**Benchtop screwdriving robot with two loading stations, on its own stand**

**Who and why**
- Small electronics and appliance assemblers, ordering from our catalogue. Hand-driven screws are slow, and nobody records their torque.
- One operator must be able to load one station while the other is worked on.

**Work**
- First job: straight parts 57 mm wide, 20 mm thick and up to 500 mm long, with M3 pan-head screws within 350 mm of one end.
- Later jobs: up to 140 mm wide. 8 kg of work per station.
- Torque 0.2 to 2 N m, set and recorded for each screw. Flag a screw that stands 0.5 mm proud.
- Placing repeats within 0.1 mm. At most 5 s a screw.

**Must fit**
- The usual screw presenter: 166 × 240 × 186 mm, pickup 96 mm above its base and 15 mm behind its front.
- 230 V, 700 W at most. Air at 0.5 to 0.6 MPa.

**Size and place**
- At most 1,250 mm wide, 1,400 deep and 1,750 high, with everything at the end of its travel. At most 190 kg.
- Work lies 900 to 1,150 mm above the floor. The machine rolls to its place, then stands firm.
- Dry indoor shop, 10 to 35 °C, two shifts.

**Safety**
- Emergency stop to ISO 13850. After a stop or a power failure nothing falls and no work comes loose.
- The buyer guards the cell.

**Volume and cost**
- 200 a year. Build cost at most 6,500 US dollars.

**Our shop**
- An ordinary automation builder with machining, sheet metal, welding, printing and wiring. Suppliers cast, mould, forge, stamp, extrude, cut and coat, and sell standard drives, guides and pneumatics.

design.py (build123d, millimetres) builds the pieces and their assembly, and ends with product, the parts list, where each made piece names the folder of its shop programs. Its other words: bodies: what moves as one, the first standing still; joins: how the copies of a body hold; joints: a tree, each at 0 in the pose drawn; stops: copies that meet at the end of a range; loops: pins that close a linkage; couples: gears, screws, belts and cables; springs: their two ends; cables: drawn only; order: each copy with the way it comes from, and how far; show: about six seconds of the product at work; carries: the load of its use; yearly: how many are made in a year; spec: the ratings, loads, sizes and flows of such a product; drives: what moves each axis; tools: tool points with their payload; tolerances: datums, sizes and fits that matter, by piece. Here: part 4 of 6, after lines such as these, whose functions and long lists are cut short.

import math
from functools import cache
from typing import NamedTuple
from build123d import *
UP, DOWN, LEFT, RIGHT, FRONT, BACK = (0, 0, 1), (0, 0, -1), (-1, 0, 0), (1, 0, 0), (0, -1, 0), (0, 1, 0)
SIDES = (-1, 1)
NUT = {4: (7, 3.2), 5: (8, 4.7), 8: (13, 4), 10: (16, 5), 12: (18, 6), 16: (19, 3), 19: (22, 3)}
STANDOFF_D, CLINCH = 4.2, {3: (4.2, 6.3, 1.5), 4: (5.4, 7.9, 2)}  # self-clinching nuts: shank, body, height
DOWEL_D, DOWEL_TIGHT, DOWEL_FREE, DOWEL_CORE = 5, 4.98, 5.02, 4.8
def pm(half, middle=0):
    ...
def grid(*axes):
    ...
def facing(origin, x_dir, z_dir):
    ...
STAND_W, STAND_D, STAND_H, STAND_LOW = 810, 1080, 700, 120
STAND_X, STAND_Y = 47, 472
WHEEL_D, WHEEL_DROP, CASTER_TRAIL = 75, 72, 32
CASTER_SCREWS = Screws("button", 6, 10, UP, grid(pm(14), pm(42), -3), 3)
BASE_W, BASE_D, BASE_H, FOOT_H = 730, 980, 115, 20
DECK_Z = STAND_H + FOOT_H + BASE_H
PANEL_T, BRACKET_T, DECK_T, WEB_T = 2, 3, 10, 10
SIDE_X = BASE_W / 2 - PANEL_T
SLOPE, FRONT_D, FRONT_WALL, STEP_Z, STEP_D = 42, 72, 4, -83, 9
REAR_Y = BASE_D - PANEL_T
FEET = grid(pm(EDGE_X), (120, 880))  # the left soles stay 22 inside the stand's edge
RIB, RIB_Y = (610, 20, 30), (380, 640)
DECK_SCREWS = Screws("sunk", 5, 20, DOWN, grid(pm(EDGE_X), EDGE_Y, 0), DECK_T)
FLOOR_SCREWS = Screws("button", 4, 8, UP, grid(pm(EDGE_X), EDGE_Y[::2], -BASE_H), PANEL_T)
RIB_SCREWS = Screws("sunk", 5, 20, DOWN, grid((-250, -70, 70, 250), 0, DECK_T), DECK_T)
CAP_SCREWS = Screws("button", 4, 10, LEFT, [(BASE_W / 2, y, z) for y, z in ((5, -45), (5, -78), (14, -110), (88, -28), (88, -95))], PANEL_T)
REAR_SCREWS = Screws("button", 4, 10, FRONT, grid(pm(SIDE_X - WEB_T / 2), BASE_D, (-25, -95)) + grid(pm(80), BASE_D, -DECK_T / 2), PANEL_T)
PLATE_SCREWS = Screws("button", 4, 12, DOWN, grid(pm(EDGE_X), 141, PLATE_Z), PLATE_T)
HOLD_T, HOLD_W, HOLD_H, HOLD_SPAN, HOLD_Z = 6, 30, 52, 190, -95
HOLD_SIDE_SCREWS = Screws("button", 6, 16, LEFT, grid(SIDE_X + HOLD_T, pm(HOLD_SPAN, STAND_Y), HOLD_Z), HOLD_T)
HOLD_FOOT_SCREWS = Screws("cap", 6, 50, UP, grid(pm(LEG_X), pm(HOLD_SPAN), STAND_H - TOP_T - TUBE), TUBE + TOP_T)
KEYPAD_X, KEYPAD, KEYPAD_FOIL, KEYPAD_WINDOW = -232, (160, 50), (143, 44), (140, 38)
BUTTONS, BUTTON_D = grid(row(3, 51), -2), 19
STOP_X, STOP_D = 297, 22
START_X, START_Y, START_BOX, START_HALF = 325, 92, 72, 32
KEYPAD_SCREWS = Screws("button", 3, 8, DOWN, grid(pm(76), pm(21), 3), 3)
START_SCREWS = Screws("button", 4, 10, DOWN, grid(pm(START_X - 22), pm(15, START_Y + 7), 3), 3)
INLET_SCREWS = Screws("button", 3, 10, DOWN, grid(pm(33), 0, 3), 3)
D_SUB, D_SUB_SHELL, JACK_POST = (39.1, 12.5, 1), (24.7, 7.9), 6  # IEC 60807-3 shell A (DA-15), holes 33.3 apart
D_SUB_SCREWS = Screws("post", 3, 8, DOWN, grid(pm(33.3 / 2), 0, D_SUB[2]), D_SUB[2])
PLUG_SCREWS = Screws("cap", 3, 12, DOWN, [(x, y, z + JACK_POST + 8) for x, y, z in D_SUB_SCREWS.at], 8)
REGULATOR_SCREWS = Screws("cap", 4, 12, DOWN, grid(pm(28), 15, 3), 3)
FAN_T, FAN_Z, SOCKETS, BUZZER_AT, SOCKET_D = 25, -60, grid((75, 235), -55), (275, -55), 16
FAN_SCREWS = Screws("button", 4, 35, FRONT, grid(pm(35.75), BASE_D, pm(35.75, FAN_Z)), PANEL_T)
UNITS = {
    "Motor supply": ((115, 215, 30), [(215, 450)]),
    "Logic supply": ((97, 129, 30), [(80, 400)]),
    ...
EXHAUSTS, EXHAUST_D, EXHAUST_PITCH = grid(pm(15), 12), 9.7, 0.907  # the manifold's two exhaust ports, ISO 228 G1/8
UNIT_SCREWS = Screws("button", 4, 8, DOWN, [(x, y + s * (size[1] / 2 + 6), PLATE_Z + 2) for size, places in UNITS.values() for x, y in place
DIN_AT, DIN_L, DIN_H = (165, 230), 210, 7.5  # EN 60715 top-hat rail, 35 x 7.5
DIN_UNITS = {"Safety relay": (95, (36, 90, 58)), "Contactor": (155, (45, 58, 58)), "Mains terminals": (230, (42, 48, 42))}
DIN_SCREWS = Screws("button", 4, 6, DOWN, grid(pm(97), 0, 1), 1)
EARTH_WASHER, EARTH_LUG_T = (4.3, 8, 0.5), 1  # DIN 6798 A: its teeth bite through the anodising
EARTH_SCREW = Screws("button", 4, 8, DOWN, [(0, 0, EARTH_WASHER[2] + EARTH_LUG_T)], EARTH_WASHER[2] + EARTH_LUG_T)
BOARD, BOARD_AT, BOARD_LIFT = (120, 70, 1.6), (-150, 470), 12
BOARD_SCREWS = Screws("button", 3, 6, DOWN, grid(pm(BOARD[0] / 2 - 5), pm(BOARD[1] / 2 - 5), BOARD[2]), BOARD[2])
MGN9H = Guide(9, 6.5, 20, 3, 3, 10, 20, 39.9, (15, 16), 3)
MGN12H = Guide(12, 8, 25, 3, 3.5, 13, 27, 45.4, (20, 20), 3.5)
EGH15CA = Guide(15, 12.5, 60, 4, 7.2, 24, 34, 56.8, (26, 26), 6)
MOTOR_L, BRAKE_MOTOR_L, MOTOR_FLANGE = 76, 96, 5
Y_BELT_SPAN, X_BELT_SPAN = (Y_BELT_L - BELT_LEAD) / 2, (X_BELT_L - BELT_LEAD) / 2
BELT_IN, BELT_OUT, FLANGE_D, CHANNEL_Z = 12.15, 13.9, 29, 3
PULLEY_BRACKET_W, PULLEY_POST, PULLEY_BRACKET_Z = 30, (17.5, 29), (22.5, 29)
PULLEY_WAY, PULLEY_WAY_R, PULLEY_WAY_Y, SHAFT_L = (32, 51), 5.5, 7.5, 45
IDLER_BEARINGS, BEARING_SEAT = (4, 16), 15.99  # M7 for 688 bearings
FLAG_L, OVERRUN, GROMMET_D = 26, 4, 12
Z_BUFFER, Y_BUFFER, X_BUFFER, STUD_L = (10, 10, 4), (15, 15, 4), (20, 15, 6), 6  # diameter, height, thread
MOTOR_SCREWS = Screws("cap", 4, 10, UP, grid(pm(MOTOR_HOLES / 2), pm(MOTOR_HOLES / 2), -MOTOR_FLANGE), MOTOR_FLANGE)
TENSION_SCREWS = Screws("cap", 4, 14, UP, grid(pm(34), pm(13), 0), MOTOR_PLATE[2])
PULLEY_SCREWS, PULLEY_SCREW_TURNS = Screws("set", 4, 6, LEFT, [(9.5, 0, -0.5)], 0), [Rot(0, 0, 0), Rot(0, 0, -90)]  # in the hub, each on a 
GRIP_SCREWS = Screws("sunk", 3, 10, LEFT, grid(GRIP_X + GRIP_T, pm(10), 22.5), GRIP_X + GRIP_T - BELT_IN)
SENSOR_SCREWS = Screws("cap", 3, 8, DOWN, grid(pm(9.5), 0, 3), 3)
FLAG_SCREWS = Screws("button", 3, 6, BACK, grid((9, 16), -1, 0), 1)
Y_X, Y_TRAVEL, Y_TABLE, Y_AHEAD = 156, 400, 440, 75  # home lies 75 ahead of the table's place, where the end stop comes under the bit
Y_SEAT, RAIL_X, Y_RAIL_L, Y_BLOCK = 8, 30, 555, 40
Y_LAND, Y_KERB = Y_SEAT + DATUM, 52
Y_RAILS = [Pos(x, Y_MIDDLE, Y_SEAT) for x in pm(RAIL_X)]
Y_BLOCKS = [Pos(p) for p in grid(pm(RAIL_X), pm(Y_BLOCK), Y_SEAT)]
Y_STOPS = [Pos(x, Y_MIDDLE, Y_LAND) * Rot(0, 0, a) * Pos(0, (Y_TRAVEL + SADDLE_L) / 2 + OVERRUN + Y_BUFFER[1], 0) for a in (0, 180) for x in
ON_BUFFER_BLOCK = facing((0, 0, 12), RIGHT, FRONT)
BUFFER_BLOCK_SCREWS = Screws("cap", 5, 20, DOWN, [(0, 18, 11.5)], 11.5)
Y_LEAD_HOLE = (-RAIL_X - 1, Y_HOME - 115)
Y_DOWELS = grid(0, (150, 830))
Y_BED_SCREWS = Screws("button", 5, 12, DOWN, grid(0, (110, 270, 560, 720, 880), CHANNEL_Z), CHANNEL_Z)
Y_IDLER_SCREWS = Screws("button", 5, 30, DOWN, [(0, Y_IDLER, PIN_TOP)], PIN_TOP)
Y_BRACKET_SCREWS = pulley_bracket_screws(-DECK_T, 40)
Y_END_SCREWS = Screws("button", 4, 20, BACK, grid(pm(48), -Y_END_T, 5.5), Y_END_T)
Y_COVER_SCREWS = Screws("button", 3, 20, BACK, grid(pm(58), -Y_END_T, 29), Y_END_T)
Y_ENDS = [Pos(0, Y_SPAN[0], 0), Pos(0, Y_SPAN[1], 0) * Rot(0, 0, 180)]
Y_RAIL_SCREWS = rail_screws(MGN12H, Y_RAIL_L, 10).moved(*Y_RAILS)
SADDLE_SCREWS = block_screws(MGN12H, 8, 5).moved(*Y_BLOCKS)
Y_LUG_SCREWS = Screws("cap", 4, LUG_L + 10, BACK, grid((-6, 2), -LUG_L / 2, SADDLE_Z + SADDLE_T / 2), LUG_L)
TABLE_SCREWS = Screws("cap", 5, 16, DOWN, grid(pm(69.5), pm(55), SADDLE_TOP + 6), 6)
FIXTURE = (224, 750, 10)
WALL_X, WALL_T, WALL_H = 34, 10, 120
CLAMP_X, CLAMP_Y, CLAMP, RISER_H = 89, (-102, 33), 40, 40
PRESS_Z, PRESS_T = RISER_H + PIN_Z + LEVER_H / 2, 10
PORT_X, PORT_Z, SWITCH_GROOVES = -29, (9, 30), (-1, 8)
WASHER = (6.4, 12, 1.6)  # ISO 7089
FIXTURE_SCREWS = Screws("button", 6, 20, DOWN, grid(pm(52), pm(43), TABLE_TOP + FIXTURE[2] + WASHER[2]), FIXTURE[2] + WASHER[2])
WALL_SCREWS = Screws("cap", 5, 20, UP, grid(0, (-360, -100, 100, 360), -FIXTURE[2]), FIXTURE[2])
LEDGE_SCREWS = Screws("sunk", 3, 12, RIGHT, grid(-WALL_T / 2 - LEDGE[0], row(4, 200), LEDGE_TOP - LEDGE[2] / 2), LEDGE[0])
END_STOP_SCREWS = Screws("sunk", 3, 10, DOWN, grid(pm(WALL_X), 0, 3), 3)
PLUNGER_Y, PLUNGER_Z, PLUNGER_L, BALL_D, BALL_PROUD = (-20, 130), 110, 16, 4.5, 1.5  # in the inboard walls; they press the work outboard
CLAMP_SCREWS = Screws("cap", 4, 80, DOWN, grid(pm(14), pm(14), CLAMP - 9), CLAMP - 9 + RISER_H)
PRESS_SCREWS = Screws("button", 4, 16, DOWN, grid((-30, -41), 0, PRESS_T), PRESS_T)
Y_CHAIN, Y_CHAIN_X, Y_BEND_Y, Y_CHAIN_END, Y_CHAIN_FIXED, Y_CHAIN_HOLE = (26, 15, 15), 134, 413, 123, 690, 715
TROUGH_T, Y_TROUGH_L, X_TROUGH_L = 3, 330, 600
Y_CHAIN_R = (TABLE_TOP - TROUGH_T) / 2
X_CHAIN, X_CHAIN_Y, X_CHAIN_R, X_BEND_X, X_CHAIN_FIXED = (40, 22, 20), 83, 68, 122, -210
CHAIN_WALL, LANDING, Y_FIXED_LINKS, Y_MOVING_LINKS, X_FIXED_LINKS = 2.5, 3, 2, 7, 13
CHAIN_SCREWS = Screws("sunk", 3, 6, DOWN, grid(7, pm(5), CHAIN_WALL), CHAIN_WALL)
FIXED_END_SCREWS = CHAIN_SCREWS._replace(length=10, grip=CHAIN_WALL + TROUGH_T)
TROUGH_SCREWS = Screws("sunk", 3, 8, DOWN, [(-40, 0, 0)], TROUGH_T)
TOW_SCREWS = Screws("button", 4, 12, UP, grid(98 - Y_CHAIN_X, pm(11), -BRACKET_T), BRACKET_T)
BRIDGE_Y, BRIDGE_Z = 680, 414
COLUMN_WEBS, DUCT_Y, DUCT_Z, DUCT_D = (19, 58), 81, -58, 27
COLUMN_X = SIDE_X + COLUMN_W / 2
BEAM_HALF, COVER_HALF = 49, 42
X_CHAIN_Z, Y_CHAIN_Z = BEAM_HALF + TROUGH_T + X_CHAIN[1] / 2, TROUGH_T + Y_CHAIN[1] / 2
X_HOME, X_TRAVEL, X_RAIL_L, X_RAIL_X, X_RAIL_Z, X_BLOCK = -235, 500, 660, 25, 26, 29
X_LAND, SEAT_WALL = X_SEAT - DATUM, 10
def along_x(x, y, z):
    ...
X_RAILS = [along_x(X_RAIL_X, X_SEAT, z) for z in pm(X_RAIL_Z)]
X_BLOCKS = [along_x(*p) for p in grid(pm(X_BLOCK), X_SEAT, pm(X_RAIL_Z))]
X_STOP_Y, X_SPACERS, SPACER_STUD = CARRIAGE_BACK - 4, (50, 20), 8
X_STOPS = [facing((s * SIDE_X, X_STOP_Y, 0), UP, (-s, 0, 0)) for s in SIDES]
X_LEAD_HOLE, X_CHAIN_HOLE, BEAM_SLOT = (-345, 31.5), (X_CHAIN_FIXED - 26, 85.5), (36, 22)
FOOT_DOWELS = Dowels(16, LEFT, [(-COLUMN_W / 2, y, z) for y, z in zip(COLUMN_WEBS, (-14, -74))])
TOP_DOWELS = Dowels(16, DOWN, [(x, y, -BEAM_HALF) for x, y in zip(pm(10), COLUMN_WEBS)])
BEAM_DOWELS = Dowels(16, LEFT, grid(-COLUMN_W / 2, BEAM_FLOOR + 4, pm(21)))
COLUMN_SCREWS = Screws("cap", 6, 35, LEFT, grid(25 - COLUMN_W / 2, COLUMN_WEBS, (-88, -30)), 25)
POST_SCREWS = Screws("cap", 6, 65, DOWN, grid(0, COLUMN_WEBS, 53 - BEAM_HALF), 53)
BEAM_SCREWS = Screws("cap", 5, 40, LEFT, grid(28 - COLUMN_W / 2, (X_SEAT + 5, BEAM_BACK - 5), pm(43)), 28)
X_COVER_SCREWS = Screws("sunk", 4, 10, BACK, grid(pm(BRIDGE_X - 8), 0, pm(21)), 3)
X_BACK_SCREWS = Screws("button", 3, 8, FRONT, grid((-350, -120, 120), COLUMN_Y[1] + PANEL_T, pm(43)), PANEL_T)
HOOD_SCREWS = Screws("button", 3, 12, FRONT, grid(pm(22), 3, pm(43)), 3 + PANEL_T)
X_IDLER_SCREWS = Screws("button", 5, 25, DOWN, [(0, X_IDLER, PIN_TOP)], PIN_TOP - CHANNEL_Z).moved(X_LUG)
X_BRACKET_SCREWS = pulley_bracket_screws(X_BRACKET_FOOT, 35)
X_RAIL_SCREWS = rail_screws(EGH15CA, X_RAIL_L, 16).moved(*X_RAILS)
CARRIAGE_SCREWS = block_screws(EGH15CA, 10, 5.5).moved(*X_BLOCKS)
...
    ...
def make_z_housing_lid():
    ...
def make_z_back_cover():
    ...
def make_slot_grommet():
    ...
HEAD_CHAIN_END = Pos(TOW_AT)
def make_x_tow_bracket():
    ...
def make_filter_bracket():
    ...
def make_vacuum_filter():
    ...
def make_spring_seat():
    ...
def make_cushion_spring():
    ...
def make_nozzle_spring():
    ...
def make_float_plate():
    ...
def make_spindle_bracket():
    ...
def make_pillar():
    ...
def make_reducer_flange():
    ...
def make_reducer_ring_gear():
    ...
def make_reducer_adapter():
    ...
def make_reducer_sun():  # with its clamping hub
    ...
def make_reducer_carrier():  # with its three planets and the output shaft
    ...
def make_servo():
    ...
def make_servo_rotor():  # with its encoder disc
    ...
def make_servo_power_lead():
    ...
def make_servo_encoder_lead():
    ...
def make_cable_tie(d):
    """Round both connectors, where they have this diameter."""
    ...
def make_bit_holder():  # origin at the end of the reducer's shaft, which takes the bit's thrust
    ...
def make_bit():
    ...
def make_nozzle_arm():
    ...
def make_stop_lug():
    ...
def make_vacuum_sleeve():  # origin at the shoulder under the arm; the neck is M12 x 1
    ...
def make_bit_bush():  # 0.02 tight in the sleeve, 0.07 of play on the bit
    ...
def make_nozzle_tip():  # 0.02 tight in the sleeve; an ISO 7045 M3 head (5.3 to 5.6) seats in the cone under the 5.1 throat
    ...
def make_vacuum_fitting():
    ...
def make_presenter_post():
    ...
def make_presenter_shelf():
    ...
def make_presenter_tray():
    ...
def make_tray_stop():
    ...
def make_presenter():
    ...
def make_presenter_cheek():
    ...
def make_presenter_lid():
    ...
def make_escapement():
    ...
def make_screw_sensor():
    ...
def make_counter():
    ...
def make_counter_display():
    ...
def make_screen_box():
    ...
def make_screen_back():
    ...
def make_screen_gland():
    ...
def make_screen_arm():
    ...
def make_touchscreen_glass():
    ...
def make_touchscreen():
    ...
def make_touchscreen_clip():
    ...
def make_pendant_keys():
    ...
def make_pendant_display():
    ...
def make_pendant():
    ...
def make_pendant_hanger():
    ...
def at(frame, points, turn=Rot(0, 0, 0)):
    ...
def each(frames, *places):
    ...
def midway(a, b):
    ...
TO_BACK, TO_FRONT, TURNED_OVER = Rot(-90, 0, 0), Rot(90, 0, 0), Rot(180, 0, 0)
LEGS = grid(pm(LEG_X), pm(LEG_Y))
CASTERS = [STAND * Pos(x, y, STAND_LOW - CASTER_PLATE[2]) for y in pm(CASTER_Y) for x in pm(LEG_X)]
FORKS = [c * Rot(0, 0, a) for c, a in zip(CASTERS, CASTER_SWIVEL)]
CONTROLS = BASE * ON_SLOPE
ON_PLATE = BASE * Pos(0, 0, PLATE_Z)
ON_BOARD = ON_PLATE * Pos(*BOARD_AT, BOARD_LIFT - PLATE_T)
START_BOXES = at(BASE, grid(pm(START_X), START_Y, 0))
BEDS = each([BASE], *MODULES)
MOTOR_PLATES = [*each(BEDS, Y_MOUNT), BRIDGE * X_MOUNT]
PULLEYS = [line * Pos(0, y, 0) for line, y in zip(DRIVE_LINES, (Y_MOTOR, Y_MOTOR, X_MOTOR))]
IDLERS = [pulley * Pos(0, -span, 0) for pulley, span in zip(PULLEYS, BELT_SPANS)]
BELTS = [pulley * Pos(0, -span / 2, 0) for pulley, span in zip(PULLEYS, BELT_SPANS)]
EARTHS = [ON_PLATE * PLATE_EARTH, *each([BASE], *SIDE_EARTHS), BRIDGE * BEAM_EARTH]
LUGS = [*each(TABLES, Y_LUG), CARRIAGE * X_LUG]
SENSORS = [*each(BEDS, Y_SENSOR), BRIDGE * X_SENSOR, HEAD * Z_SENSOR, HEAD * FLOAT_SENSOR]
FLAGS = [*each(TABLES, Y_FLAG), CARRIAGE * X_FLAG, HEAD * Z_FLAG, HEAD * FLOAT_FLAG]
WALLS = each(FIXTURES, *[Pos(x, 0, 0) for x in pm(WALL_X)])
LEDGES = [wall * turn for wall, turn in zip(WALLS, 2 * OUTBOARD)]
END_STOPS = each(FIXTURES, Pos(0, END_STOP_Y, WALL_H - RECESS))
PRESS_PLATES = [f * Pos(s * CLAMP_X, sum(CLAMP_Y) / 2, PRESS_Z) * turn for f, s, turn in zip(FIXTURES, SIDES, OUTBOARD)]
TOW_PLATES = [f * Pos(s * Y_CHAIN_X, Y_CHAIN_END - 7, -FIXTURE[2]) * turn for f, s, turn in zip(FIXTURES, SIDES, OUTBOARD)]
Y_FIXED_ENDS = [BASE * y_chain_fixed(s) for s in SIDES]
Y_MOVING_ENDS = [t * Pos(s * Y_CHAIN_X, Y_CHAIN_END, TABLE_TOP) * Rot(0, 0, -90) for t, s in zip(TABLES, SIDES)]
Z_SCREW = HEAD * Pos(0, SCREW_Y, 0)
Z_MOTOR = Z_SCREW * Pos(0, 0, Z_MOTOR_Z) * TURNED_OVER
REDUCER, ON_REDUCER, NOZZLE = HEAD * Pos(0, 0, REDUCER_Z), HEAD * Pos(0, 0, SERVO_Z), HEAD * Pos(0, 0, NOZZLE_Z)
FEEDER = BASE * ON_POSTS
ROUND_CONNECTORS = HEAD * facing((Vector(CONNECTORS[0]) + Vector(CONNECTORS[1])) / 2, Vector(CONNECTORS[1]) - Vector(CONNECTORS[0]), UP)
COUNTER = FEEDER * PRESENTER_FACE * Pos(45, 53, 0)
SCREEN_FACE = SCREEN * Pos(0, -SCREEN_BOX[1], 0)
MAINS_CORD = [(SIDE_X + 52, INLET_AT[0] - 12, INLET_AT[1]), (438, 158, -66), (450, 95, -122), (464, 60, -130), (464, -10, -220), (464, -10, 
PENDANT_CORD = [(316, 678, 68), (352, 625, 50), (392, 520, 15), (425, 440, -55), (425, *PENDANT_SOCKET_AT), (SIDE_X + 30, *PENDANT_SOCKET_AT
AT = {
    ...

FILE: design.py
    "Left stand bracket": at(BASE, grid(-SIDE_X - HOLD_T, pm(HOLD_SPAN, STAND_Y), STAND_H - DECK_Z)),
    "Right stand bracket": at(BASE, grid(SIDE_X, pm(HOLD_SPAN, STAND_Y), STAND_H - DECK_Z)),
    "Leg plug": at(STAND * Pos(0, 0, STAND_LOW), LEGS),
    "Caster plate": CASTERS,
    "Caster top": CASTERS,
    "Caster fork": FORKS,
    "Caster wheel": each(FORKS, Pos(CASTER_TRAIL, 0, -WHEEL_DROP) * TO_FRONT),
    "Levelling pad": at(STAND, LEGS),
    "Levelling stem": at(STAND, LEGS),
    "Levelling nut": at(STAND * Pos(0, 0, STAND_LOW), LEGS, TURNED_OVER),
    "Base front": [BASE],
    "Front cap": at(BASE, grid(pm(SIDE_X + PANEL_T / 2), 0, 0)),
    "Left side": [BASE],
    "Right side": [BASE],
    "Deck": [BASE],
    "Deck rib": at(BASE, grid(0, RIB_Y, -DECK_T)),
    "Floor panel": [BASE * Pos(0, 0, -BASE_H)],
    "Rear panel": [BASE * Pos(0, BASE_D, 0)],
    "Rubber foot": at(BASE * Pos(0, 0, -BASE_H), FEET),
    "Electrical plate": [ON_PLATE],
    **{name: at(ON_PLATE, places) for name, (size, places) in UNITS.items()},
    "Exhaust throttle": each(at(ON_PLATE, UNITS["Valve manifold"][1]), *[facing((UNITS["Valve manifold"][0][0] / 2, *port), BACK, RIGHT) for port in EXHAUSTS]),
    "DIN rail": [ON_PLATE * Pos(*DIN_AT)],
    **{name: [ON_PLATE * Pos(x, DIN_AT[1], DIN_H)] for name, (x, size) in DIN_UNITS.items()},
    "Earth washer": EARTHS,
    "Earth lug": each(EARTHS, Pos(0, 0, EARTH_WASHER[2])),
    "Board standoff": at(ON_BOARD * Pos(0, 0, -BOARD_LIFT), flat(BOARD_SCREWS)),
    "Interface board": [ON_BOARD],
    "Fan": [BASE * Pos(0, REAR_Y, FAN_Z) * TO_FRONT],
    "Fan wheel": [BASE * Pos(0, REAR_Y, FAN_Z) * TO_FRONT],
    "Round socket": at(BASE, [(x, BASE_D, z) for x, z in SOCKETS], TO_BACK),
    "Buzzer": at(BASE, [(BUZZER_AT[0], BASE_D, BUZZER_AT[1])], TO_BACK),
    "Socket nut": at(BASE, [(x, REAR_Y, z) for x, z in (*SOCKETS, BUZZER_AT)], TO_FRONT),
    "Mains inlet": [BASE * INLET],
    "Mains plug": [BASE * INLET * Pos(-12, 0, 0)],
    "Wall plug": [BASE * Pos(MAINS_CORD[-1])],
    "Pendant socket": [BASE * PENDANT_SOCKET],
    "Pendant plug": [BASE * PENDANT_SOCKET],
    "Ferrite": [BASE * midway(*MAINS_CORD[1:3]) * Pos(0, 0, 12), BASE * midway(*PENDANT_CORD[:2])],
    "Regulator": [BASE * REGULATOR],
    "Gauge": [BASE * REGULATOR],
    **{name: [CONTROLS * Pos(KEYPAD_X, 0, 0)] for name in ("Keypad", "Keypad keys", "Keypad display")},
    "Lit button": at(CONTROLS, BUTTONS),
    "Lit button cap": at(CONTROLS, BUTTONS),
    "Button nut": at(CONTROLS * Pos(0, 0, -FRONT_WALL), BUTTONS, TURNED_OVER),
    "Stop barrel": [CONTROLS * Pos(STOP_X, 0, 0)],
    "Stop mushroom": [CONTROLS * Pos(STOP_X, 0, 0)],
    "Stop contacts": [CONTROLS * Pos(STOP_X, 0, -FRONT_WALL)],
    "Start box": START_BOXES,
    "Start lid": each(START_BOXES, Pos(0, 0, START_HALF)),
    "Start mushroom": each(START_BOXES, Pos(0, 0, 2 * START_HALF + 10)),
    "Stepper": MOTOR_PLATES,
    "Stepper rotor": MOTOR_PLATES,
    "Motor plate": MOTOR_PLATES,
    "Pulley": PULLEYS,
    "Y pulley bracket": PULLEYS[:2],
    "X pulley bracket": PULLEYS[2:],
    "Pulley inner ring": each(PULLEYS, Pos(0, 0, PULLEY_BRACKET_Z[0])),
    "Pulley outer ring": each(PULLEYS, Pos(0, 0, PULLEY_BRACKET_Z[0])),
    "Idler": IDLERS,
    "Idler pin": IDLERS,
    "Idler inner ring": each(IDLERS, *[Pos(0, 0, z) for z in IDLER_BEARINGS]),
    "Idler outer ring": each(IDLERS, *[Pos(0, 0, z) for z in IDLER_BEARINGS]),
    "Belt": BELTS[:2],
    "X belt": BELTS[2:],
    "Y belt lug": LUGS[:2],
    "X belt lug": LUGS[2:],
    "Belt grip": LUGS,
    "Slot sensor": SENSORS,
    "Lead grommet": [*each(BEDS, Pos(*Y_LEAD_HOLE, Y_LAND)), BRIDGE * along_x(X_LEAD_HOLE[0], X_LAND, X_LEAD_HOLE[1])],
    "Duct grommet": [BASE * facing((WEB_T - SIDE_X, BRIDGE_Y + DUCT_Y, DUCT_Z), BACK, RIGHT)],
    "Beam grommet": [BRIDGE * Pos(*X_CHAIN_HOLE, BEAM_HALF)],
    "Sensor flag": FLAGS[:2] + FLAGS[3:],
    "X sensor flag": FLAGS[2:3],
    "Buffer": each([HEAD], *Z_BUFFERS),
    "Buffer block": each(BEDS, *Y_STOPS),
    "Y buffer": each(BEDS, *each(Y_STOPS, ON_BUFFER_BLOCK)),
    "Left buffer spacer": [BRIDGE * X_STOPS[0]],
    "Right buffer spacer": [BRIDGE * X_STOPS[1]],
    "X buffer": [BRIDGE * stop * Pos(0, 0, length) for stop, length in zip(X_STOPS, X_SPACERS)],
    "Y bed": BEDS,
    "Bed dowel": each(BEDS, *[Pos(x, y, CHANNEL_Z - 12) for x, y in Y_DOWELS]),
    "Y cover": BEDS,
    "Y end plate": each(BEDS, *Y_ENDS),
    "Y rail": each(BEDS, *Y_RAILS),
    "Y block": each(TABLES, *Y_BLOCKS),
    "Y saddle": TABLES,
    "Y table": TABLES,
    "Y tow plate": TOW_PLATES,
    "Y chain trough": Y_FIXED_ENDS,
    "Y chain fixed end": Y_FIXED_ENDS,
    "Y chain bend": at(BASE, grid(pm(Y_X + Y_CHAIN_X), Y_BEND_Y, Y_CHAIN_Z + Y_CHAIN_R), Rot(0, 0, -90)),
    "Y chain moving end": Y_MOVING_ENDS,
    "Fixture plate": [FIXTURES[0] * Pos(0, 0, -FIXTURE[2]) * Rot(0, 180, 0), FIXTURES[1]],
    "Fixture washer": each(FIXTURES, *[Pos(*p) for p in flat(FIXTURE_SCREWS)]),
    "Fixture wall": WALLS,
    "Fixture ledge": LEDGES,
    "End stop": END_STOPS,
    "Side plunger": [f * facing((s * (WALL_T / 2 - WALL_X), y, PLUNGER_Z), BACK, (s, 0, 0)) for f, s in zip(FIXTURES, SIDES) for y in PLUNGER_Y],
    **{name: CLAMPS for name in ("Clamp riser", "Clamp cylinder", "Clamp piston", "Clamp link", "Clamp lever")},
    "Clamp switch": [f * Pos(s * (CLAMP_X + SWITCH_GROOVES[1]), CLAMP_Y[1] + CLAMP / 2, RISER_H) for f, s in zip(FIXTURES, SIDES)],
    "Left press plate": PRESS_PLATES[:1],
    "Right press plate": PRESS_PLATES[1:],
    "Left column": [BASE * Pos(-COLUMN_X, BRIDGE_Y, 0)],
    "Right column": [BASE * Pos(COLUMN_X, BRIDGE_Y, 0)],
    "Left beam end": [BRIDGE * Pos(-COLUMN_X, 0, 0)],
    "Right beam end": [BRIDGE * Pos(COLUMN_X, 0, 0)],
    "X beam": [BRIDGE],
    "X cover": [BRIDGE],
    "X back cover": [BRIDGE],
    "X motor hood": [BRIDGE * X_HOOD],
    "X rail": each([BRIDGE], *X_RAILS),
    "X block": each([CARRIAGE], *X_BLOCKS),
    "X carriage": [CARRIAGE],
    "Carriage dowel": at(HEAD, [(x, Z_FLOOR, z) for x, z in Z_DOWELS], TO_BACK),
    "X chain trough": [BRIDGE * X_CHAIN_START],
    "X chain fixed end": [BRIDGE * X_CHAIN_START],
    "X chain bend": [BRIDGE * Pos(X_BEND_X, X_CHAIN_Y, X_CHAIN_Z + X_CHAIN_R)],
    "X chain moving end": [HEAD * HEAD_CHAIN_END],
    **{name: [HEAD] for name in ("Z bed", "Z foot plate", "Z motor plate", "Z bearing block", "Z nut block", "Z slide", "Z housing", "Z back cover", "Slot grommet", "X tow bracket", "Filter bracket")},
    "Z housing lid": [HEAD * Pos(0, 0, HOUSING_Z[1])],
    "Z rail": each([HEAD], *Z_RAILS),
    "Z block": each([HEAD], *Z_BLOCKS),
    "Z bearing cap": [HEAD * ON_THRUST_BEARINGS],
    "Thrust inner ring": at(HEAD * ON_THRUST_BEARINGS, grid(0, 0, (-2 * THRUST_W, -THRUST_W))),
    "Thrust outer ring": at(HEAD * ON_THRUST_BEARINGS, grid(0, 0, (-2 * THRUST_W, -THRUST_W))),
    "Thrust nut": [HEAD * ON_THRUST_BEARINGS],
    "Foot inner ring": [Z_SCREW * Pos(0, 0, Z_BED[0] - 5)],
    "Foot outer ring": [Z_SCREW * Pos(0, 0, Z_BED[0] - 5)],
    "Ball screw": [Z_SCREW],
    "Ball nut": [Z_SCREW * Pos(0, 0, NUT_BLOCK_Z[0])],
    "Coupling": [Z_SCREW * Pos(0, 0, COUPLING_Z[0])],
    "Brake stepper": [Z_MOTOR * Rot(0, 0, -90)],
    "Brake stepper rotor": [Z_MOTOR],
    "Vacuum filter": [HEAD * Pos(FILTER_AT) * TO_FRONT],
    "Filter nut": [HEAD * Pos(FILTER_AT) * Pos(0, BRACKET_T, 0) * TO_BACK],
    **{name: [HEAD] for name in ("Spring seat", "Float plate", "Spindle bracket", "Nozzle arm", "Stop lug")},
    "Cushion rail": [HEAD * CUSHION_RAIL],
    "Cushion block": [HEAD * CUSHION_BLOCK],
    "Guide nut": [HEAD * Pos(0, ROD_Y, FLOAT_Z[1])],
    "Cushion spring": [HEAD * Pos(0, ROD_Y, CUSHION_SPRING_Z)],
    "Lock nut": at(HEAD, [(*flat(CUSHION_STOP)[0], SEAT_Z[1]), (*flat(NOZZLE_STOP)[0], FLOAT_Z[0] - 6 - NUT[4][1])]),
    "Pillar": at(HEAD * Pos(0, 0, BRACKET_Z[1]), flat(PILLAR_SCREWS)),
    "Pillar nut": at(REDUCER * Pos(0, 0, 11), flat(PILLAR_SCREWS)),
    **{name: [REDUCER] for name in ("Reducer flange", "Reducer ring gear", "Reducer adapter", "Reducer sun", "Reducer carrier")},
    "Servo": [ON_REDUCER],
    "Servo rotor": [ON_REDUCER],
    "Servo power lead": [HEAD],
    "Servo encoder lead": [HEAD],
    "Lower cable tie": [ROUND_CONNECTORS * Pos(0, 0, TIES_Z[0])],
    "Upper cable tie": [ROUND_CONNECTORS * Pos(0, 0, TIES_Z[1])],
    "Bit holder": [HEAD * Pos(0, 0, BIT_TOP)],
    "Bit": [HEAD * Pos(0, 0, BIT_TOP)],
    "Nozzle rail": [HEAD * NOZZLE_RAIL],
    "Nozzle block": [HEAD * NOZZLE_BLOCK],
    "Nozzle spring": [HEAD * Pos(0, NOZZLE_SPRING_Y, NOZZLE_SPRING_Z[0])],
    "Vacuum sleeve": [NOZZLE],
    "Sleeve nut": [NOZZLE * Pos(0, 0, 8)],
    "Bit bush": [NOZZLE * Pos(0, 0, 5)],
    "Nozzle tip": [NOZZLE * Pos(0, 0, -SLEEVE_L)],
    "Vacuum fitting": [NOZZLE * Pos(PORT_FLAT, 0, VACUUM_Z) * Rot(0, 90, 0)],
    "Presenter post": at(FEEDER * Pos(0, 0, -PRESENTER_Z), POSTS),
    **{name: [FEEDER] for name in ("Presenter shelf", "Presenter tray", "Tray stop", "Presenter", "Escapement")},
    "Presenter cheek": at(FEEDER, grid(pm(PRESENTER[0] / 2 - 1), 0, 0)),
    "Presenter lid": [FEEDER * Pos(0, 0, PRESENTER[2])],
    "Screw sensor": at(FEEDER, grid(pm(30), 12, PICK_Z - 8)),
    "Counter": [COUNTER],
    "Counter display": [COUNTER],
    **{name: [SCREEN] for name in ("Screen box", "Screen back", "Screen arm")},
    "Screen gland": [SCREEN * Pos(SCREEN_LEAD[0], 0, SCREEN_LEAD[1]) * TO_BACK],
    "Gland nut": [SCREEN * Pos(SCREEN_LEAD[0], -PANEL_T, SCREEN_LEAD[1]) * TO_FRONT],
    "Touchscreen": [SCREEN_FACE],
    "Touchscreen glass": [SCREEN_FACE],
    "Touchscreen clip": [SCREEN_FACE * Rot(0, a, 0) * Pos(x, 0, (SCREEN_CUT_OUT[1] - 1) / 2) for a in (0, 180) for x in pm(60)],
    **{name: [PENDANT] for name in ("Pendant", "Pendant keys", "Pendant display", "Pendant hanger")},
}

# Screws: the pattern, and the frames that it stands in
FASTENINGS = {
    "Caster screw": (CASTER_SCREWS, CASTERS),
    "Left stand screw": (other_side(HOLD_SIDE_SCREWS), [BASE]),
    "Right stand screw": (HOLD_SIDE_SCREWS, [BASE]),
    "Stand bracket screw": (HOLD_FOOT_SCREWS, [STAND]),
    "Deck screw": (DECK_SCREWS, [BASE]),
    "Floor screw": (FLOOR_SCREWS, [BASE]),
    "Rib screw": (RIB_SCREWS, AT["Deck rib"]),
    "Left cap screw": (other_side(CAP_SCREWS), [BASE]),
    "Right cap screw": (CAP_SCREWS, [BASE]),
    "Rear screw": (REAR_SCREWS, [BASE]),
    "Plate screw": (PLATE_SCREWS, [BASE]),
    "Unit screw": (UNIT_SCREWS, [BASE]),
    "DIN screw": (DIN_SCREWS, AT["DIN rail"]),
    "Earth screw": (EARTH_SCREW, EARTHS),
    "Board screw": (BOARD_SCREWS, [ON_BOARD]),
    "Fan screw": (FAN_SCREWS, [BASE]),
    "Inlet screw": (INLET_SCREWS, AT["Mains inlet"]),
    "Socket screw": (D_SUB_SCREWS, AT["Pendant socket"]),
    "Plug screw": (PLUG_SCREWS, AT["Pendant plug"]),
    "Regulator screw": (REGULATOR_SCREWS, AT["Regulator"]),
    "Keypad screw": (KEYPAD_SCREWS, AT["Keypad"]),
    "Start box screw": (START_SCREWS, [BASE]),
    "Motor screw": (MOTOR_SCREWS, MOTOR_PLATES),
    "Tension screw": (TENSION_SCREWS, MOTOR_PLATES),
    "Pulley screw": (PULLEY_SCREWS, each(PULLEYS, *PULLEY_SCREW_TURNS)),
    "Y pulley bracket screw": (Y_BRACKET_SCREWS, AT["Y pulley bracket"]),
    "X pulley bracket screw": (X_BRACKET_SCREWS, AT["X pulley bracket"]),
    "Buffer block screw": (BUFFER_BLOCK_SCREWS, AT["Buffer block"]),
    "Grip screw": (GRIP_SCREWS, LUGS),
    "Sensor screw": (SENSOR_SCREWS, SENSORS),
    "Flag screw": (FLAG_SCREWS, FLAGS),
    "Y bed screw": (Y_BED_SCREWS, BEDS),
    "Y idler screw": (Y_IDLER_SCREWS, BEDS),
    "Y end screw": (Y_END_SCREWS, AT["Y end plate"]),
    "Y cover screw": (Y_COVER_SCREWS, AT["Y end plate"]),
    "Y rail screw": (Y_RAIL_SCREWS, BEDS),
    "Saddle screw": (SADDLE_SCREWS, TABLES),
    "Y lug screw": (Y_LUG_SCREWS, AT["Y belt lug"]),
    "Table screw": (TABLE_SCREWS, TABLES),
    "Fixture screw": (FIXTURE_SCREWS, TABLES),
    "Wall screw": (WALL_SCREWS, WALLS),

    "Ledge screw": (LEDGE_SCREWS, LEDGES),
    "End stop screw": (END_STOP_SCREWS, END_STOPS),
    "Cylinder screw": (CLAMP_SCREWS, CLAMPS),
    "Press plate screw": (PRESS_SCREWS, each(CLAMPS, Pos(0, 0, PRESS_Z - RISER_H))),
    "Tow screw": (TOW_SCREWS, TOW_PLATES),
    "Trough screw": (TROUGH_SCREWS, each(Y_FIXED_ENDS, Pos(Y_TROUGH_L, 0, 0)) + each(AT["X chain trough"], Pos(X_TROUGH_L, 0, 0))),
    "Fixed end screw": (FIXED_END_SCREWS, Y_FIXED_ENDS + AT["X chain fixed end"]),
    "Moving end screw": (CHAIN_SCREWS, Y_MOVING_ENDS + AT["X chain moving end"]),
    "Left column screw": (other_side(COLUMN_SCREWS), AT["Left column"]),
    "Right column screw": (COLUMN_SCREWS, AT["Right column"]),
    "Column top screw": (POST_SCREWS, AT["Left beam end"] + AT["Right beam end"]),
    "Left beam screw": (other_side(BEAM_SCREWS), AT["Left beam end"]),
    "Right beam screw": (BEAM_SCREWS, AT["Right beam end"]),
    "X cover screw": (X_COVER_SCREWS, [BRIDGE]),
    "X back screw": (X_BACK_SCREWS, [BRIDGE]),
    "Hood screw": (HOOD_SCREWS, AT["X motor hood"]),
    "X idler screw": (X_IDLER_SCREWS, [BRIDGE]),
    "X rail screw": (X_RAIL_SCREWS, [BRIDGE]),
    "Carriage screw": (CARRIAGE_SCREWS, [CARRIAGE]),
    "X lug screw": (X_LUG_SCREWS, AT["X belt lug"]),
    "Z bed screw": (Z_BED_SCREWS, [HEAD]),
    "Z foot screw": (Z_FOOT_SCREWS, [HEAD]),
    "Z top screw": (Z_TOP_SCREWS, [HEAD]),
    "Z motor screw": (Z_MOTOR_SCREWS, [HEAD]),
    "Z rail screw": (Z_RAIL_SCREWS, [HEAD]),
    "Slide screw": (SLIDE_SCREWS, [HEAD]),
    "Bearing block screw": (BEARING_BLOCK_SCREWS, [HEAD]),
    "Bearing cap screw": (BEARING_CAP_SCREWS, AT["Z bearing cap"]),
    "Nut flange screw": (BALL_NUT_SCREWS, AT["Ball nut"]),
    "Nut block screw": (NUT_BLOCK_SCREWS, [HEAD]),
    "Coupling screw": (COUPLING_SCREWS, AT["Coupling"]),
    "Cushion rail screw": (CUSHION_RAIL_SCREWS, [HEAD]),
    "Float screw": (FLOAT_SCREWS, [HEAD]),
    "Seat screw": (SEAT_SCREWS, [HEAD]),
    "Cushion guide screw": (CUSHION_ROD, [HEAD]),
    "Cushion stop screw": (CUSHION_STOP, [HEAD]),
    "Bracket screw": (BRACKET_SCREWS, [HEAD]),
    "Pillar screw": (PILLAR_SCREWS, [HEAD]),
    "Servo screw": (SERVO_SCREWS, [ON_REDUCER]),
    "Hub screw": (HUB_SCREWS, [REDUCER]),
    "Holder screw": (HOLDER_SCREWS, AT["Bit holder"]),
    "Nozzle rail screw": (NOZZLE_RAIL_SCREWS, [HEAD]),
    "Nozzle arm screw": (NOZZLE_ARM_SCREWS, [HEAD]),
    "Stop lug screw": (STOP_LUG_SCREWS, [HEAD]),
    "Nozzle stop screw": (NOZZLE_STOP, [HEAD]),
    "Z back screw": (Z_BACK_SCREWS, [HEAD]),
    "Left housing screw": (other_side(HOUSING_SCREWS), [HEAD]),
    "Right housing screw": (HOUSING_SCREWS, [HEAD]),
    "Tow bracket screw": (HEAD_TOW_SCREWS, [HEAD]),
    "Filter screw": (FILTER_SCREWS, [HEAD]),
    "Post screw": (POST_FOOT_SCREWS, [FEEDER]),
    "Shelf screw": (SHELF_SCREWS, [FEEDER]),
    "Presenter screw": (PRESENTER_SCREWS, [FEEDER]),
    "Tray screw": (TRAY_SCREWS, [FEEDER]),
    "Tray stop screw": (TRAY_STOP_SCREWS, [FEEDER]),
    "Left screen screw": (other_side(SCREEN_SIDE_SCREWS), [SCREEN]),
    "Right screen screw": (SCREEN_SIDE_SCREWS, [SCREEN]),
    "Screen foot screw": (SCREEN_FOOT_SCREWS, [SCREEN]),
    "Screen back screw": (SCREEN_BACK_SCREWS, [SCREEN]),
    "Screen arm screw": (SCREEN_ARM_SCREWS, [SCREEN]),
    "Hanger screw": (HANGER_SCREWS, [PENDANT]),
}
AT |= {name: each(frames, *[Plane(origin=p, z_dir=-Vector(screws.way)).location for p in screws.at]) for name, (screws, frames) in FASTENINGS.items()}

# Dowels: for each joint its pattern, its frame and the piece that they are pressed into
DOWELLED = {
    "Column foot dowel": [(other_side(FOOT_DOWELS), "Left column", "Left side"), (FOOT_DOWELS, "Right column", "Right side")],
    "Column top dowel": [(other_side(TOP_DOWELS), "Left beam end", "Left column"), (TOP_DOWELS, "Right beam end", "Right column")],
    "Beam dowel": [(other_side(BEAM_DOWELS), "Left beam end", "X beam"), (BEAM_DOWELS, "Right beam end", "X beam")],
    "Bracket dowel": [(BRACKET_DOWELS, "Float plate", "Spindle bracket")],
}
AT |= {name: [AT[frame][0] * Plane(origin=p, z_dir=dowels.way).location * Pos(0, 0, -dowels.length / 2) for dowels, frame, into in joints for p in dowels.at] for name, joints in DOWELLED.items()}

# Self-clinching nuts: their screw, the sheet that they are pressed into, and its thickness
CLINCHED = {
    "Left housing nut": ("Left housing screw", "Z back cover", PANEL_T),
    "Right housing nut": ("Right housing screw", "Z back cover", PANEL_T),
    "Tow bracket nut": ("Tow bracket screw", "Z back cover", PANEL_T),
    "Filter bracket nut": ("Filter screw", "Z housing", SKIN_T),
    **{f"{place} nut": (f"{place} screw", "Screen back", PANEL_T) for place in ("Left screen", "Right screen", "Screen foot", "Screen back")},
}


def behind(screw, t):
    return each(AT[screw], Pos(0, 0, -FASTENINGS[screw][0].grip - t) * TURNED_OVER)


AT |= {name: behind(screw, t) for name, (screw, sheet, t) in CLINCHED.items()} | {"Fan nut": behind("Fan screw", FAN_T)}


def placed(name, piece):
    return [place * piece for place in AT[name]]


def screwed(name):
    return placed(name, make_screw(*FASTENINGS[name][0][:3]))


if __name__ == "__main__":
    assembly = Compound(children=[
        *placed("Stand leg", make_stand_leg()),  # Stand leg
        *placed("Stand cross rail", make_stand_cross_rail()),  # Stand cross rail
        *placed("Stand side rail", make_stand_side_rail()),  # Stand side rail
        *placed("Stand top", make_stand_top()),  # Stand top
        *placed("Left stand bracket", make_left_stand_bracket()),  # Left stand bracket
        *placed("Right stand bracket", make_right_stand_bracket()),  # Right stand bracket
        *placed("Leg plug", make_leg_plug()),  # Leg plug
        *placed("Caster plate", make_caster_plate()),  # Caster plate
        *placed("Caster top", make_caster_top()),  # Caster top
        *placed("Caster fork", make_caster_fork()),  # Caster fork
        *placed("Caster wheel", make_caster_wheel()),  # Caster wheel
        *placed("Levelling pad", make_levelling_pad()),  # Levelling pad
        *placed("Levelling stem", make_levelling_stem()),  # Levelling stem
        *placed("Levelling nut", make_nut(16, (24, 8))),  # Levelling nut
        *placed("Base front", make_base_front()),  # Base front
        *placed("Front cap", make_front_cap()),  # Front cap
        *placed("Left side", make_left_side()),  # Left side
        *placed("Right side", make_right_side()),  # Right side
        *placed("Deck", make_deck()),  # Deck
        *placed("Deck rib", make_deck_rib()),  # Deck rib
        *placed("Floor panel", make_floor_panel()),  # Floor panel
        *placed("Rear panel", make_rear_panel()),  # Rear panel
        *placed("Rubber foot", make_rubber_foot()),  # Rubber foot
        *placed("Electrical plate", make_electrical_plate()),  # Electrical plate
        *placed("Motor supply", make_supply("Motor supply")),  # Motor supply
        *placed("Logic supply", make_supply("Logic supply")),  # Logic supply
        *placed("Controller", make_controller()),  # Controller
        *placed("Stepper driver", make_stepper_driver()),  # Stepper driver
        *placed("Servo drive", make_servo_drive()),  # Servo drive
        *placed("Valve manifold", make_valve_manifold()),  # Valve manifold
        *placed("Exhaust throttle", make_exhaust_throttle()),  # Exhaust throttle
        *placed("Ejector", make_ejector()),  # Ejector
        *placed("DIN rail", make_din_rail()),  # DIN rail
        *placed("Safety relay", make_din_unit("Safety relay")),  # Safety relay
        *placed("Contactor", make_din_unit("Contactor")),  # Contactor
        *placed("Mains terminals", make_din_unit("Mains terminals")),  # Mains terminals
        *placed("Earth lug", make_earth_lug()),  # Earth lug
        *placed("Earth washer", make_ring(*EARTH_WASHER)),  # Earth washer
        *placed("Board standoff", make_ring(3, STANDOFF_D, BOARD_LIFT)),  # Board standoff
        *placed("Interface board", make_interface_board()),  # Interface board
        *placed("Fan", make_fan()),  # Fan
        *placed("Fan wheel", make_fan_wheel()),  # Fan wheel
        *placed("Round socket", make_round_socket()),  # Round socket
        *placed("Buzzer", make_buzzer()),  # Buzzer
        *placed("Socket nut", make_nut(SOCKET_D)),  # Socket nut
        *placed("Mains inlet", make_mains_inlet()),  # Mains inlet
        *placed("Mains plug", make_mains_plug()),  # Mains plug
        *placed("Wall plug", make_wall_plug()),  # Wall plug
        *placed("Pendant socket", make_pendant_socket()),  # Pendant socket
        *placed("Pendant plug", make_pendant_plug()),  # Pendant plug
        *placed("Ferrite", make_ferrite()),  # Ferrite
        *placed("Regulator", make_regulator()),  # Regulator
        *placed("Gauge", make_gauge()),  # Gauge
        *placed("Keypad", make_keypad()),  # Keypad
        *placed("Keypad keys", make_keypad_keys()),  # Keypad keys
        *placed("Keypad display", make_keypad_display()),  # Keypad display
        *placed("Lit button", make_lit_button()),  # Lit button
        *placed("Lit button cap", make_lit_button_cap()),  # Lit button cap
        *placed("Button nut", make_nut(BUTTON_D)),  # Button nut
        *placed("Stop barrel", make_stop_barrel()),  # Stop barrel
        *placed("Stop mushroom", make_stop_mushroom()),  # Stop mushroom
        *placed("Stop contacts", make_stop_contacts()),  # Stop contacts
        *placed("Start box", make_start_box()),  # Start box
        *placed("Start lid", make_start_lid()),  # Start lid
        *placed("Start mushroom", make_start_mushroom()),  # Start mushroom
        *placed("Stepper", make_stepper(MOTOR_L)),  # Stepper
        *placed("Stepper rotor", make_stepper_rotor(MOTOR_L, SHAFT_L, (6, 20))),  # Stepper rotor
        *placed("Motor plate", make_motor_plate()),  # Motor plate
        *placed("Pulley", make_pulley()),  # Pulley
        *placed("Y pulley bracket", make_y_pulley_bracket()),  # Y pulley bracket
        *placed("X pulley bracket", make_x_pulley_bracket()),  # X pulley bracket
        *placed("Pulley inner ring", make_ring(8, 10.6, 5)),  # Pulley inner ring
        *placed("Pulley outer ring", make_ring(10.8, 16, 5)),  # Pulley outer ring
        *placed("Idler", make_idler()),  # Idler
        *placed("Idler pin", make_idler_pin()),  # Idler pin
        *placed("Idler inner ring", make_ring(8, 10.6, 5)),  # Idler inner ring
        *placed("Idler outer ring", make_ring(10.8, 16, 5)),  # Idler outer ring
        *placed("Belt", make_belt(Y_BELT_SPAN)),  # Belt
        *placed("X belt", make_belt(X_BELT_SPAN)),  # X belt
        *placed("Y belt lug", make_y_belt_lug()),  # Y belt lug
        *placed("X belt lug", make_x_belt_lug()),  # X belt lug
        *placed("Belt grip", make_belt_grip()),  # Belt grip
        *placed("Slot sensor", make_slot_sensor()),  # Slot sensor
        *placed("Lead grommet", make_grommet(GROMMET_D, 10)),  # Lead grommet
        *placed("Duct grommet", make_grommet(DUCT_D, 15)),  # Duct grommet
        *placed("Beam grommet", make_beam_grommet()),  # Beam grommet
        *placed("Sensor flag", make_sensor_flag()),  # Sensor flag
        *placed("X sensor flag", make_x_sensor_flag()),  # X sensor flag
        *placed("Buffer", make_buffer(*Z_BUFFER)),  # Buffer
        *placed("Buffer block", make_buffer_block()),  # Buffer block
        *placed("Y buffer", make_buffer(*Y_BUFFER)),  # Y buffer
        *placed("Left buffer spacer", make_spacer(6, 10, X_SPACERS[0], SPACER_STUD, 10)),  # Left buffer spacer
        *placed("Right buffer spacer", make_spacer(6, 10, X_SPACERS[1], SPACER_STUD, 10)),  # Right buffer spacer
        *placed("X buffer", make_buffer(*X_BUFFER)),  # X buffer
        *placed("Y bed", make_y_bed()),  # Y bed
        *placed("Bed dowel", make_dowel(DOWEL_D, 12)),  # Bed dowel
        *placed("Y cover", make_y_cover()),  # Y cover
        *placed("Y end plate", make_y_end_plate()),  # Y end plate
        *placed("Y rail", make_rail(MGN12H, Y_RAIL_L)),  # Y rail
        *placed("Y block", make_block(MGN12H)),  # Y block
        *placed("Y saddle", make_y_saddle()),  # Y saddle
        *placed("Y table", make_y_table()),  # Y table
        *placed("Y tow plate", make_y_tow_plate()),  # Y tow plate
        *placed("Y chain trough", make_y_chain_trough()),  # Y chain trough
        *placed("Y chain fixed end", make_chain_run(Y_CHAIN, Y_FIXED_LINKS)),  # Y chain fixed end
        *placed("Y chain bend", make_chain_bend(Y_CHAIN, Y_CHAIN_R)),  # Y chain bend
        *placed("Y chain moving end", make_chain_run(Y_CHAIN, Y_MOVING_LINKS)),  # Y chain moving end
        *placed("Fixture plate", make_fixture_plate()),  # Fixture plate
        *placed("Fixture washer", make_ring(*WASHER)),  # Fixture washer
        *placed("Fixture wall", make_fixture_wall()),  # Fixture wall
        *placed("Fixture ledge", make_fixture_ledge()),  # Fixture ledge
        *placed("End stop", make_end_stop()),  # End stop
        *placed("Side plunger", make_side_plunger()),  # Side plunger
        *placed("Clamp riser", make_clamp_riser()),  # Clamp riser
        *placed("Clamp cylinder", make_clamp_cylinder()),  # Clamp cylinder
        *placed("Clamp piston", make_clamp_piston()),  # Clamp piston
        *placed("Clamp link", make_clamp_link()),  # Clamp link
        *placed("Clamp lever", make_clamp_lever()),  # Clamp lever
        *placed("Clamp switch", make_clamp_switch()),  # Clamp switch
        *placed("Left press plate", make_left_press_plate()),  # Left press plate
        *placed("Right press plate", make_right_press_plate()),  # Right press plate
        *placed("Left column", make_left_column()),  # Left column
        *placed("Right column", make_right_column()),  # Right column
        *placed("Left beam end", make_left_beam_end()),  # Left beam end
        *placed("Right beam end", make_right_beam_end()),  # Right beam end
        *placed("X beam", make_x_beam()),  # X beam
        *placed("X cover", make_x_cover()),  # X cover
        *placed("X back cover", make_x_back_cover()),  # X back cover
        *placed("X motor hood", make_x_motor_hood()),  # X motor hood
        *placed("X rail", make_rail(EGH15CA, X_RAIL_L)),  # X rail
        *placed("X block", make_block(EGH15CA)),  # X block
        *placed("X carriage", make_x_carriage()),  # X carriage
        *placed("Carriage dowel", make_dowel(DOWEL_D, 20)),  # Carriage dowel
        *placed("Column foot dowel", make_dowel(DOWEL_D, FOOT_DOWELS.length)),  # Column foot dowel
        *placed("Column top dowel", make_dowel(DOWEL_D, TOP_DOWELS.length)),  # Column top dowel
        *placed("Beam dowel", make_dowel(DOWEL_D, BEAM_DOWELS.length)),  # Beam dowel
        *placed("Bracket dowel", make_dowel(DOWEL_D, BRACKET_DOWELS.length)),  # Bracket dowel
        *placed("X chain trough", make_x_chain_trough()),  # X chain trough
        *placed("X chain fixed end", make_chain_run(X_CHAIN, X_FIXED_LINKS)),  # X chain fixed end
        *placed("X chain bend", make_chain_bend(X_CHAIN, X_CHAIN_R)),  # X chain bend
        *placed("X chain moving end", make_chain_run(X_CHAIN, 2)),  # X chain moving end
        *placed("Z bed", make_z_bed()),  # Z bed
        *placed("Z foot plate", make_z_foot_plate()),  # Z foot plate
        *placed("Z motor plate", make_z_motor_plate()),  # Z motor plate
        *placed("Z bearing block", make_z_bearing_block()),  # Z bearing block
        *placed("Z nut block", make_z_nut_block()),  # Z nut block
        *placed("Z slide", make_z_slide()),  # Z slide
        *placed("Z housing", make_z_housing()),  # Z housing
        *placed("Z back cover", make_z_back_cover()),  # Z back cover
        *placed("Slot grommet", make_slot_grommet()),  # Slot grommet
        *placed("X tow bracket", make_x_tow_bracket()),  # X tow bracket
        *placed("Filter bracket", make_filter_bracket()),  # Filter bracket
        *placed("Z housing lid", make_z_housing_lid()),  # Z housing lid
        *placed("Z rail", make_rail(MGN12H, Z_RAIL_L)),  # Z rail
        *placed("Z block", make_block(MGN12H)),  # Z block
        *placed("Z bearing cap", make_z_bearing_cap()),  # Z bearing cap
        *placed("Thrust inner ring", make_ring(8, 12, THRUST_W)),  # Thrust inner ring
        *placed("Thrust outer ring", make_thrust_outer_ring()),  # Thrust outer ring
        *placed("Thrust nut", make_thrust_nut()),  # Thrust nut
        *placed("Foot inner ring", make_ring(8, 10.6, 5)),  # Foot inner ring
        *placed("Foot outer ring", make_ring(10.8, 16, 5)),  # Foot outer ring
        *placed("Ball screw", make_ball_screw()),  # Ball screw
        *placed("Ball nut", make_ball_nut()),  # Ball nut
        *placed("Coupling", make_coupling()),  # Coupling
        *placed("Brake stepper", make_stepper(BRAKE_MOTOR_L)),  # Brake stepper
        *placed("Brake stepper rotor", make_stepper_rotor(BRAKE_MOTOR_L, 22, (5, 22))),  # Brake stepper rotor
        *placed("Vacuum filter", make_vacuum_filter()),  # Vacuum filter
        *placed("Filter nut", make_nut(10)),  # Filter nut
        *placed("Spring seat", make_spring_seat()),  # Spring seat
        *placed("Float plate", make_float_plate()),  # Float plate
        *placed("Spindle bracket", make_spindle_bracket()),  # Spindle bracket
        *placed("Nozzle arm", make_nozzle_arm()),  # Nozzle arm
        *placed("Stop lug", make_stop_lug()),  # Stop lug
        *placed("Cushion rail", make_rail(MGN12H, CUSHION_RAIL_L)),  # Cushion rail
        *placed("Cushion block", make_block(MGN12H)),  # Cushion block
        *placed("Guide nut", make_nut(4)),  # Guide nut
        *placed("Cushion spring", make_cushion_spring()),  # Cushion spring
        *placed("Lock nut", make_nut(4)),  # Lock nut
        *placed("Pillar", make_pillar()),  # Pillar
        *placed("Pillar nut", make_nut(5, nylon=True)),  # Pillar nut
        *placed("Reducer flange", make_reducer_flange()),  # Reducer flange
        *placed("Reducer ring gear", make_reducer_ring_gear()),  # Reducer ring gear
        *placed("Reducer adapter", make_reducer_adapter()),  # Reducer adapter
        *placed("Reducer sun", make_reducer_sun()),  # Reducer sun
        *placed("Reducer carrier", make_reducer_carrier()),  # Reducer carrier
        *placed("Servo", make_servo()),  # Servo
        *placed("Servo rotor", make_servo_rotor()),  # Servo rotor
        *placed("Servo power lead", make_servo_power_lead()),  # Servo power lead
        *placed("Servo encoder lead", make_servo_encoder_lead()),  # Servo encoder lead
        *placed("Lower cable tie", make_cable_tie(22)),  # Lower cable tie
        *placed("Upper cable tie", make_cable_tie(25)),  # Upper cable tie
        *placed("Bit holder", make_bit_holder()),  # Bit holder
        *placed("Bit", make_bit()),  # Bit
        *placed("Nozzle rail", make_rail(MGN9H, NOZZLE_RAIL_L)),  # Nozzle rail
        *placed("Nozzle block", make_block(MGN9H)),  # Nozzle block
        *placed("Nozzle spring", make_nozzle_spring()),  # Nozzle spring
        *placed("Vacuum sleeve", make_vacuum_sleeve()),  # Vacuum sleeve
        *placed("Sleeve nut", make_nut(12)),  # Sleeve nut
        *placed("Bit bush", make_bit_bush()),  # Bit bush
        *placed("Nozzle tip", make_nozzle_tip()),  # Nozzle tip
        *placed("Vacuum fitting", make_vacuum_fitting()),  # Vacuum fitting
        *placed("Presenter post", make_presenter_post()),  # Presenter post
        *placed("Presenter shelf", make_presenter_shelf()),  # Presenter shelf
        *placed("Presenter tray", make_presenter_tray()),  # Presenter tray
        *placed("Tray stop", make_tray_stop()),  # Tray stop
        *placed("Presenter", make_presenter()),  # Presenter
        *placed("Escapement", make_escapement()),  # Escapement
        *placed("Presenter cheek", make_presenter_cheek()),  # Presenter cheek
        *placed("Presenter lid", make_presenter_lid()),  # Presenter lid
        *placed("Screw sensor", make_screw_sensor()),  # Screw sensor
        *placed("Counter", make_counter()),  # Counter
        *placed("Counter display", make_counter_display()),  # Counter display
        *placed("Screen box", make_screen_box()),  # Screen box
        *placed("Screen back", make_screen_back()),  # Screen back
        *placed("Screen arm", make_screen_arm()),  # Screen arm

        *placed("Screen gland", make_screen_gland()),  # Screen gland
        *placed("Gland nut", make_nut(12)),  # Gland nut
        *placed("Touchscreen", make_touchscreen()),  # Touchscreen
        *placed("Touchscreen glass", make_touchscreen_glass()),  # Touchscreen glass
        *placed("Touchscreen clip", make_touchscreen_clip()),  # Touchscreen clip
        *placed("Pendant", make_pendant()),  # Pendant
        *placed("Pendant keys", make_pendant_keys()),  # Pendant keys
        *placed("Pendant display", make_pendant_display()),  # Pendant display
        *placed("Pendant hanger", make_pendant_hanger()),  # Pendant hanger
        *screwed("Caster screw"),  # Caster screw
        *screwed("Left stand screw"),  # Left stand screw
        *screwed("Right stand screw"),  # Right stand screw
        *screwed("Stand bracket screw"),  # Stand bracket screw
        *screwed("Deck screw"),  # Deck screw
        *screwed("Floor screw"),  # Floor screw
        *screwed("Rib screw"),  # Rib screw
        *screwed("Left cap screw"),  # Left cap screw
        *screwed("Right cap screw"),  # Right cap screw
        *screwed("Rear screw"),  # Rear screw
        *screwed("Plate screw"),  # Plate screw
        *screwed("Unit screw"),  # Unit screw
        *screwed("DIN screw"),  # DIN screw
        *screwed("Earth screw"),  # Earth screw
        *screwed("Board screw"),  # Board screw
        *screwed("Fan screw"),  # Fan screw
        *screwed("Inlet screw"),  # Inlet screw
        *placed("Socket screw", make_spacer(D_SUB_SCREWS.m, 5, JACK_POST, D_SUB_SCREWS.length, 5)),  # Socket screw
        *screwed("Plug screw"),  # Plug screw
        *screwed("Regulator screw"),  # Regulator screw
        *screwed("Keypad screw"),  # Keypad screw
        *screwed("Start box screw"),  # Start box screw
        *screwed("Motor screw"),  # Motor screw
        *screwed("Tension screw"),  # Tension screw
        *screwed("Pulley screw"),  # Pulley screw
        *screwed("Y pulley bracket screw"),  # Y pulley bracket screw
        *screwed("X pulley bracket screw"),  # X pulley bracket screw
        *screwed("Buffer block screw"),  # Buffer block screw
        *screwed("Grip screw"),  # Grip screw
        *screwed("Sensor screw"),  # Sensor screw
        *screwed("Flag screw"),  # Flag screw
        *screwed("Y bed screw"),  # Y bed screw
        *screwed("Y idler screw"),  # Y idler screw
        *screwed("Y end screw"),  # Y end screw
        *screwed("Y cover screw"),  # Y cover screw
        *screwed("Y rail screw"),  # Y rail screw
        *screwed("Saddle screw"),  # Saddle screw
        *screwed("Y lug screw"),  # Y lug screw
        *screwed("Table screw"),  # Table screw
        *screwed("Fixture screw"),  # Fixture screw
        *screwed("Wall screw"),  # Wall screw
        *screwed("Ledge screw"),  # Ledge screw
        *screwed("End stop screw"),  # End stop screw
        *screwed("Cylinder screw"),  # Cylinder screw
        *screwed("Press plate screw"),  # Press plate screw
        *screwed("Tow screw"),  # Tow screw
        *screwed("Trough screw"),  # Trough screw
        *screwed("Fixed end screw"),  # Fixed end screw
        *screwed("Moving end screw"),  # Moving end screw
        *screwed("Left column screw"),  # Left column screw
        *screwed("Right column screw"),  # Right column screw
        *screwed("Column top screw"),  # Column top screw
        *screwed("Left beam screw"),  # Left beam screw
        *screwed("Right beam screw"),  # Right beam screw
        *screwed("X cover screw"),  # X cover screw
        *screwed("X back screw"),  # X back screw
        *screwed("Hood screw"),  # Hood screw
        *screwed("X idler screw"),  # X idler screw
        *screwed("X rail screw"),  # X rail screw
        *screwed("Carriage screw"),  # Carriage screw
        *screwed("X lug screw"),  # X lug screw
        *screwed("Z bed screw"),  # Z bed screw
        *screwed("Z foot screw"),  # Z foot screw
        *screwed("Z top screw"),  # Z top screw
        *screwed("Z motor screw"),  # Z motor screw
        *screwed("Z rail screw"),  # Z rail screw
        *screwed("Slide screw"),  # Slide screw
        *screwed("Bearing block screw"),  # Bearing block screw
        *screwed("Bearing cap screw"),  # Bearing cap screw
        *screwed("Nut flange screw"),  # Nut flange screw
        *screwed("Nut block screw"),  # Nut block screw
        *screwed("Coupling screw"),  # Coupling screw
        *screwed("Cushion rail screw"),  # Cushion rail screw
        *screwed("Float screw"),  # Float screw
        *screwed("Seat screw"),  # Seat screw
        *screwed("Cushion guide screw"),  # Cushion guide screw
        *screwed("Cushion stop screw"),  # Cushion stop screw
        *screwed("Bracket screw"),  # Bracket screw
        *screwed("Pillar screw"),  # Pillar screw
        *screwed("Servo screw"),  # Servo screw
        *screwed("Hub screw"),  # Hub screw
        *screwed("Holder screw"),  # Holder screw
        *screwed("Nozzle rail screw"),  # Nozzle rail screw
        *screwed("Nozzle arm screw"),  # Nozzle arm screw
        *screwed("Stop lug screw"),  # Stop lug screw
        *screwed("Nozzle stop screw"),  # Nozzle stop screw
        *screwed("Z back screw"),  # Z back screw
        *screwed("Left housing screw"),  # Left housing screw
        *screwed("Right housing screw"),  # Right housing screw
        *screwed("Tow bracket screw"),  # Tow bracket screw
        *screwed("Filter screw"),  # Filter screw
        *screwed("Post screw"),  # Post screw
        *screwed("Shelf screw"),  # Shelf screw
        *screwed("Presenter screw"),  # Presenter screw
        *screwed("Tray screw"),  # Tray screw
        *screwed("Tray stop screw"),  # Tray stop screw
        *screwed("Left screen screw"),  # Left screen screw
        *screwed("Right screen screw"),  # Right screen screw
        *screwed("Screen foot screw"),  # Screen foot screw
        *screwed("Screen back screw"),  # Screen back screw
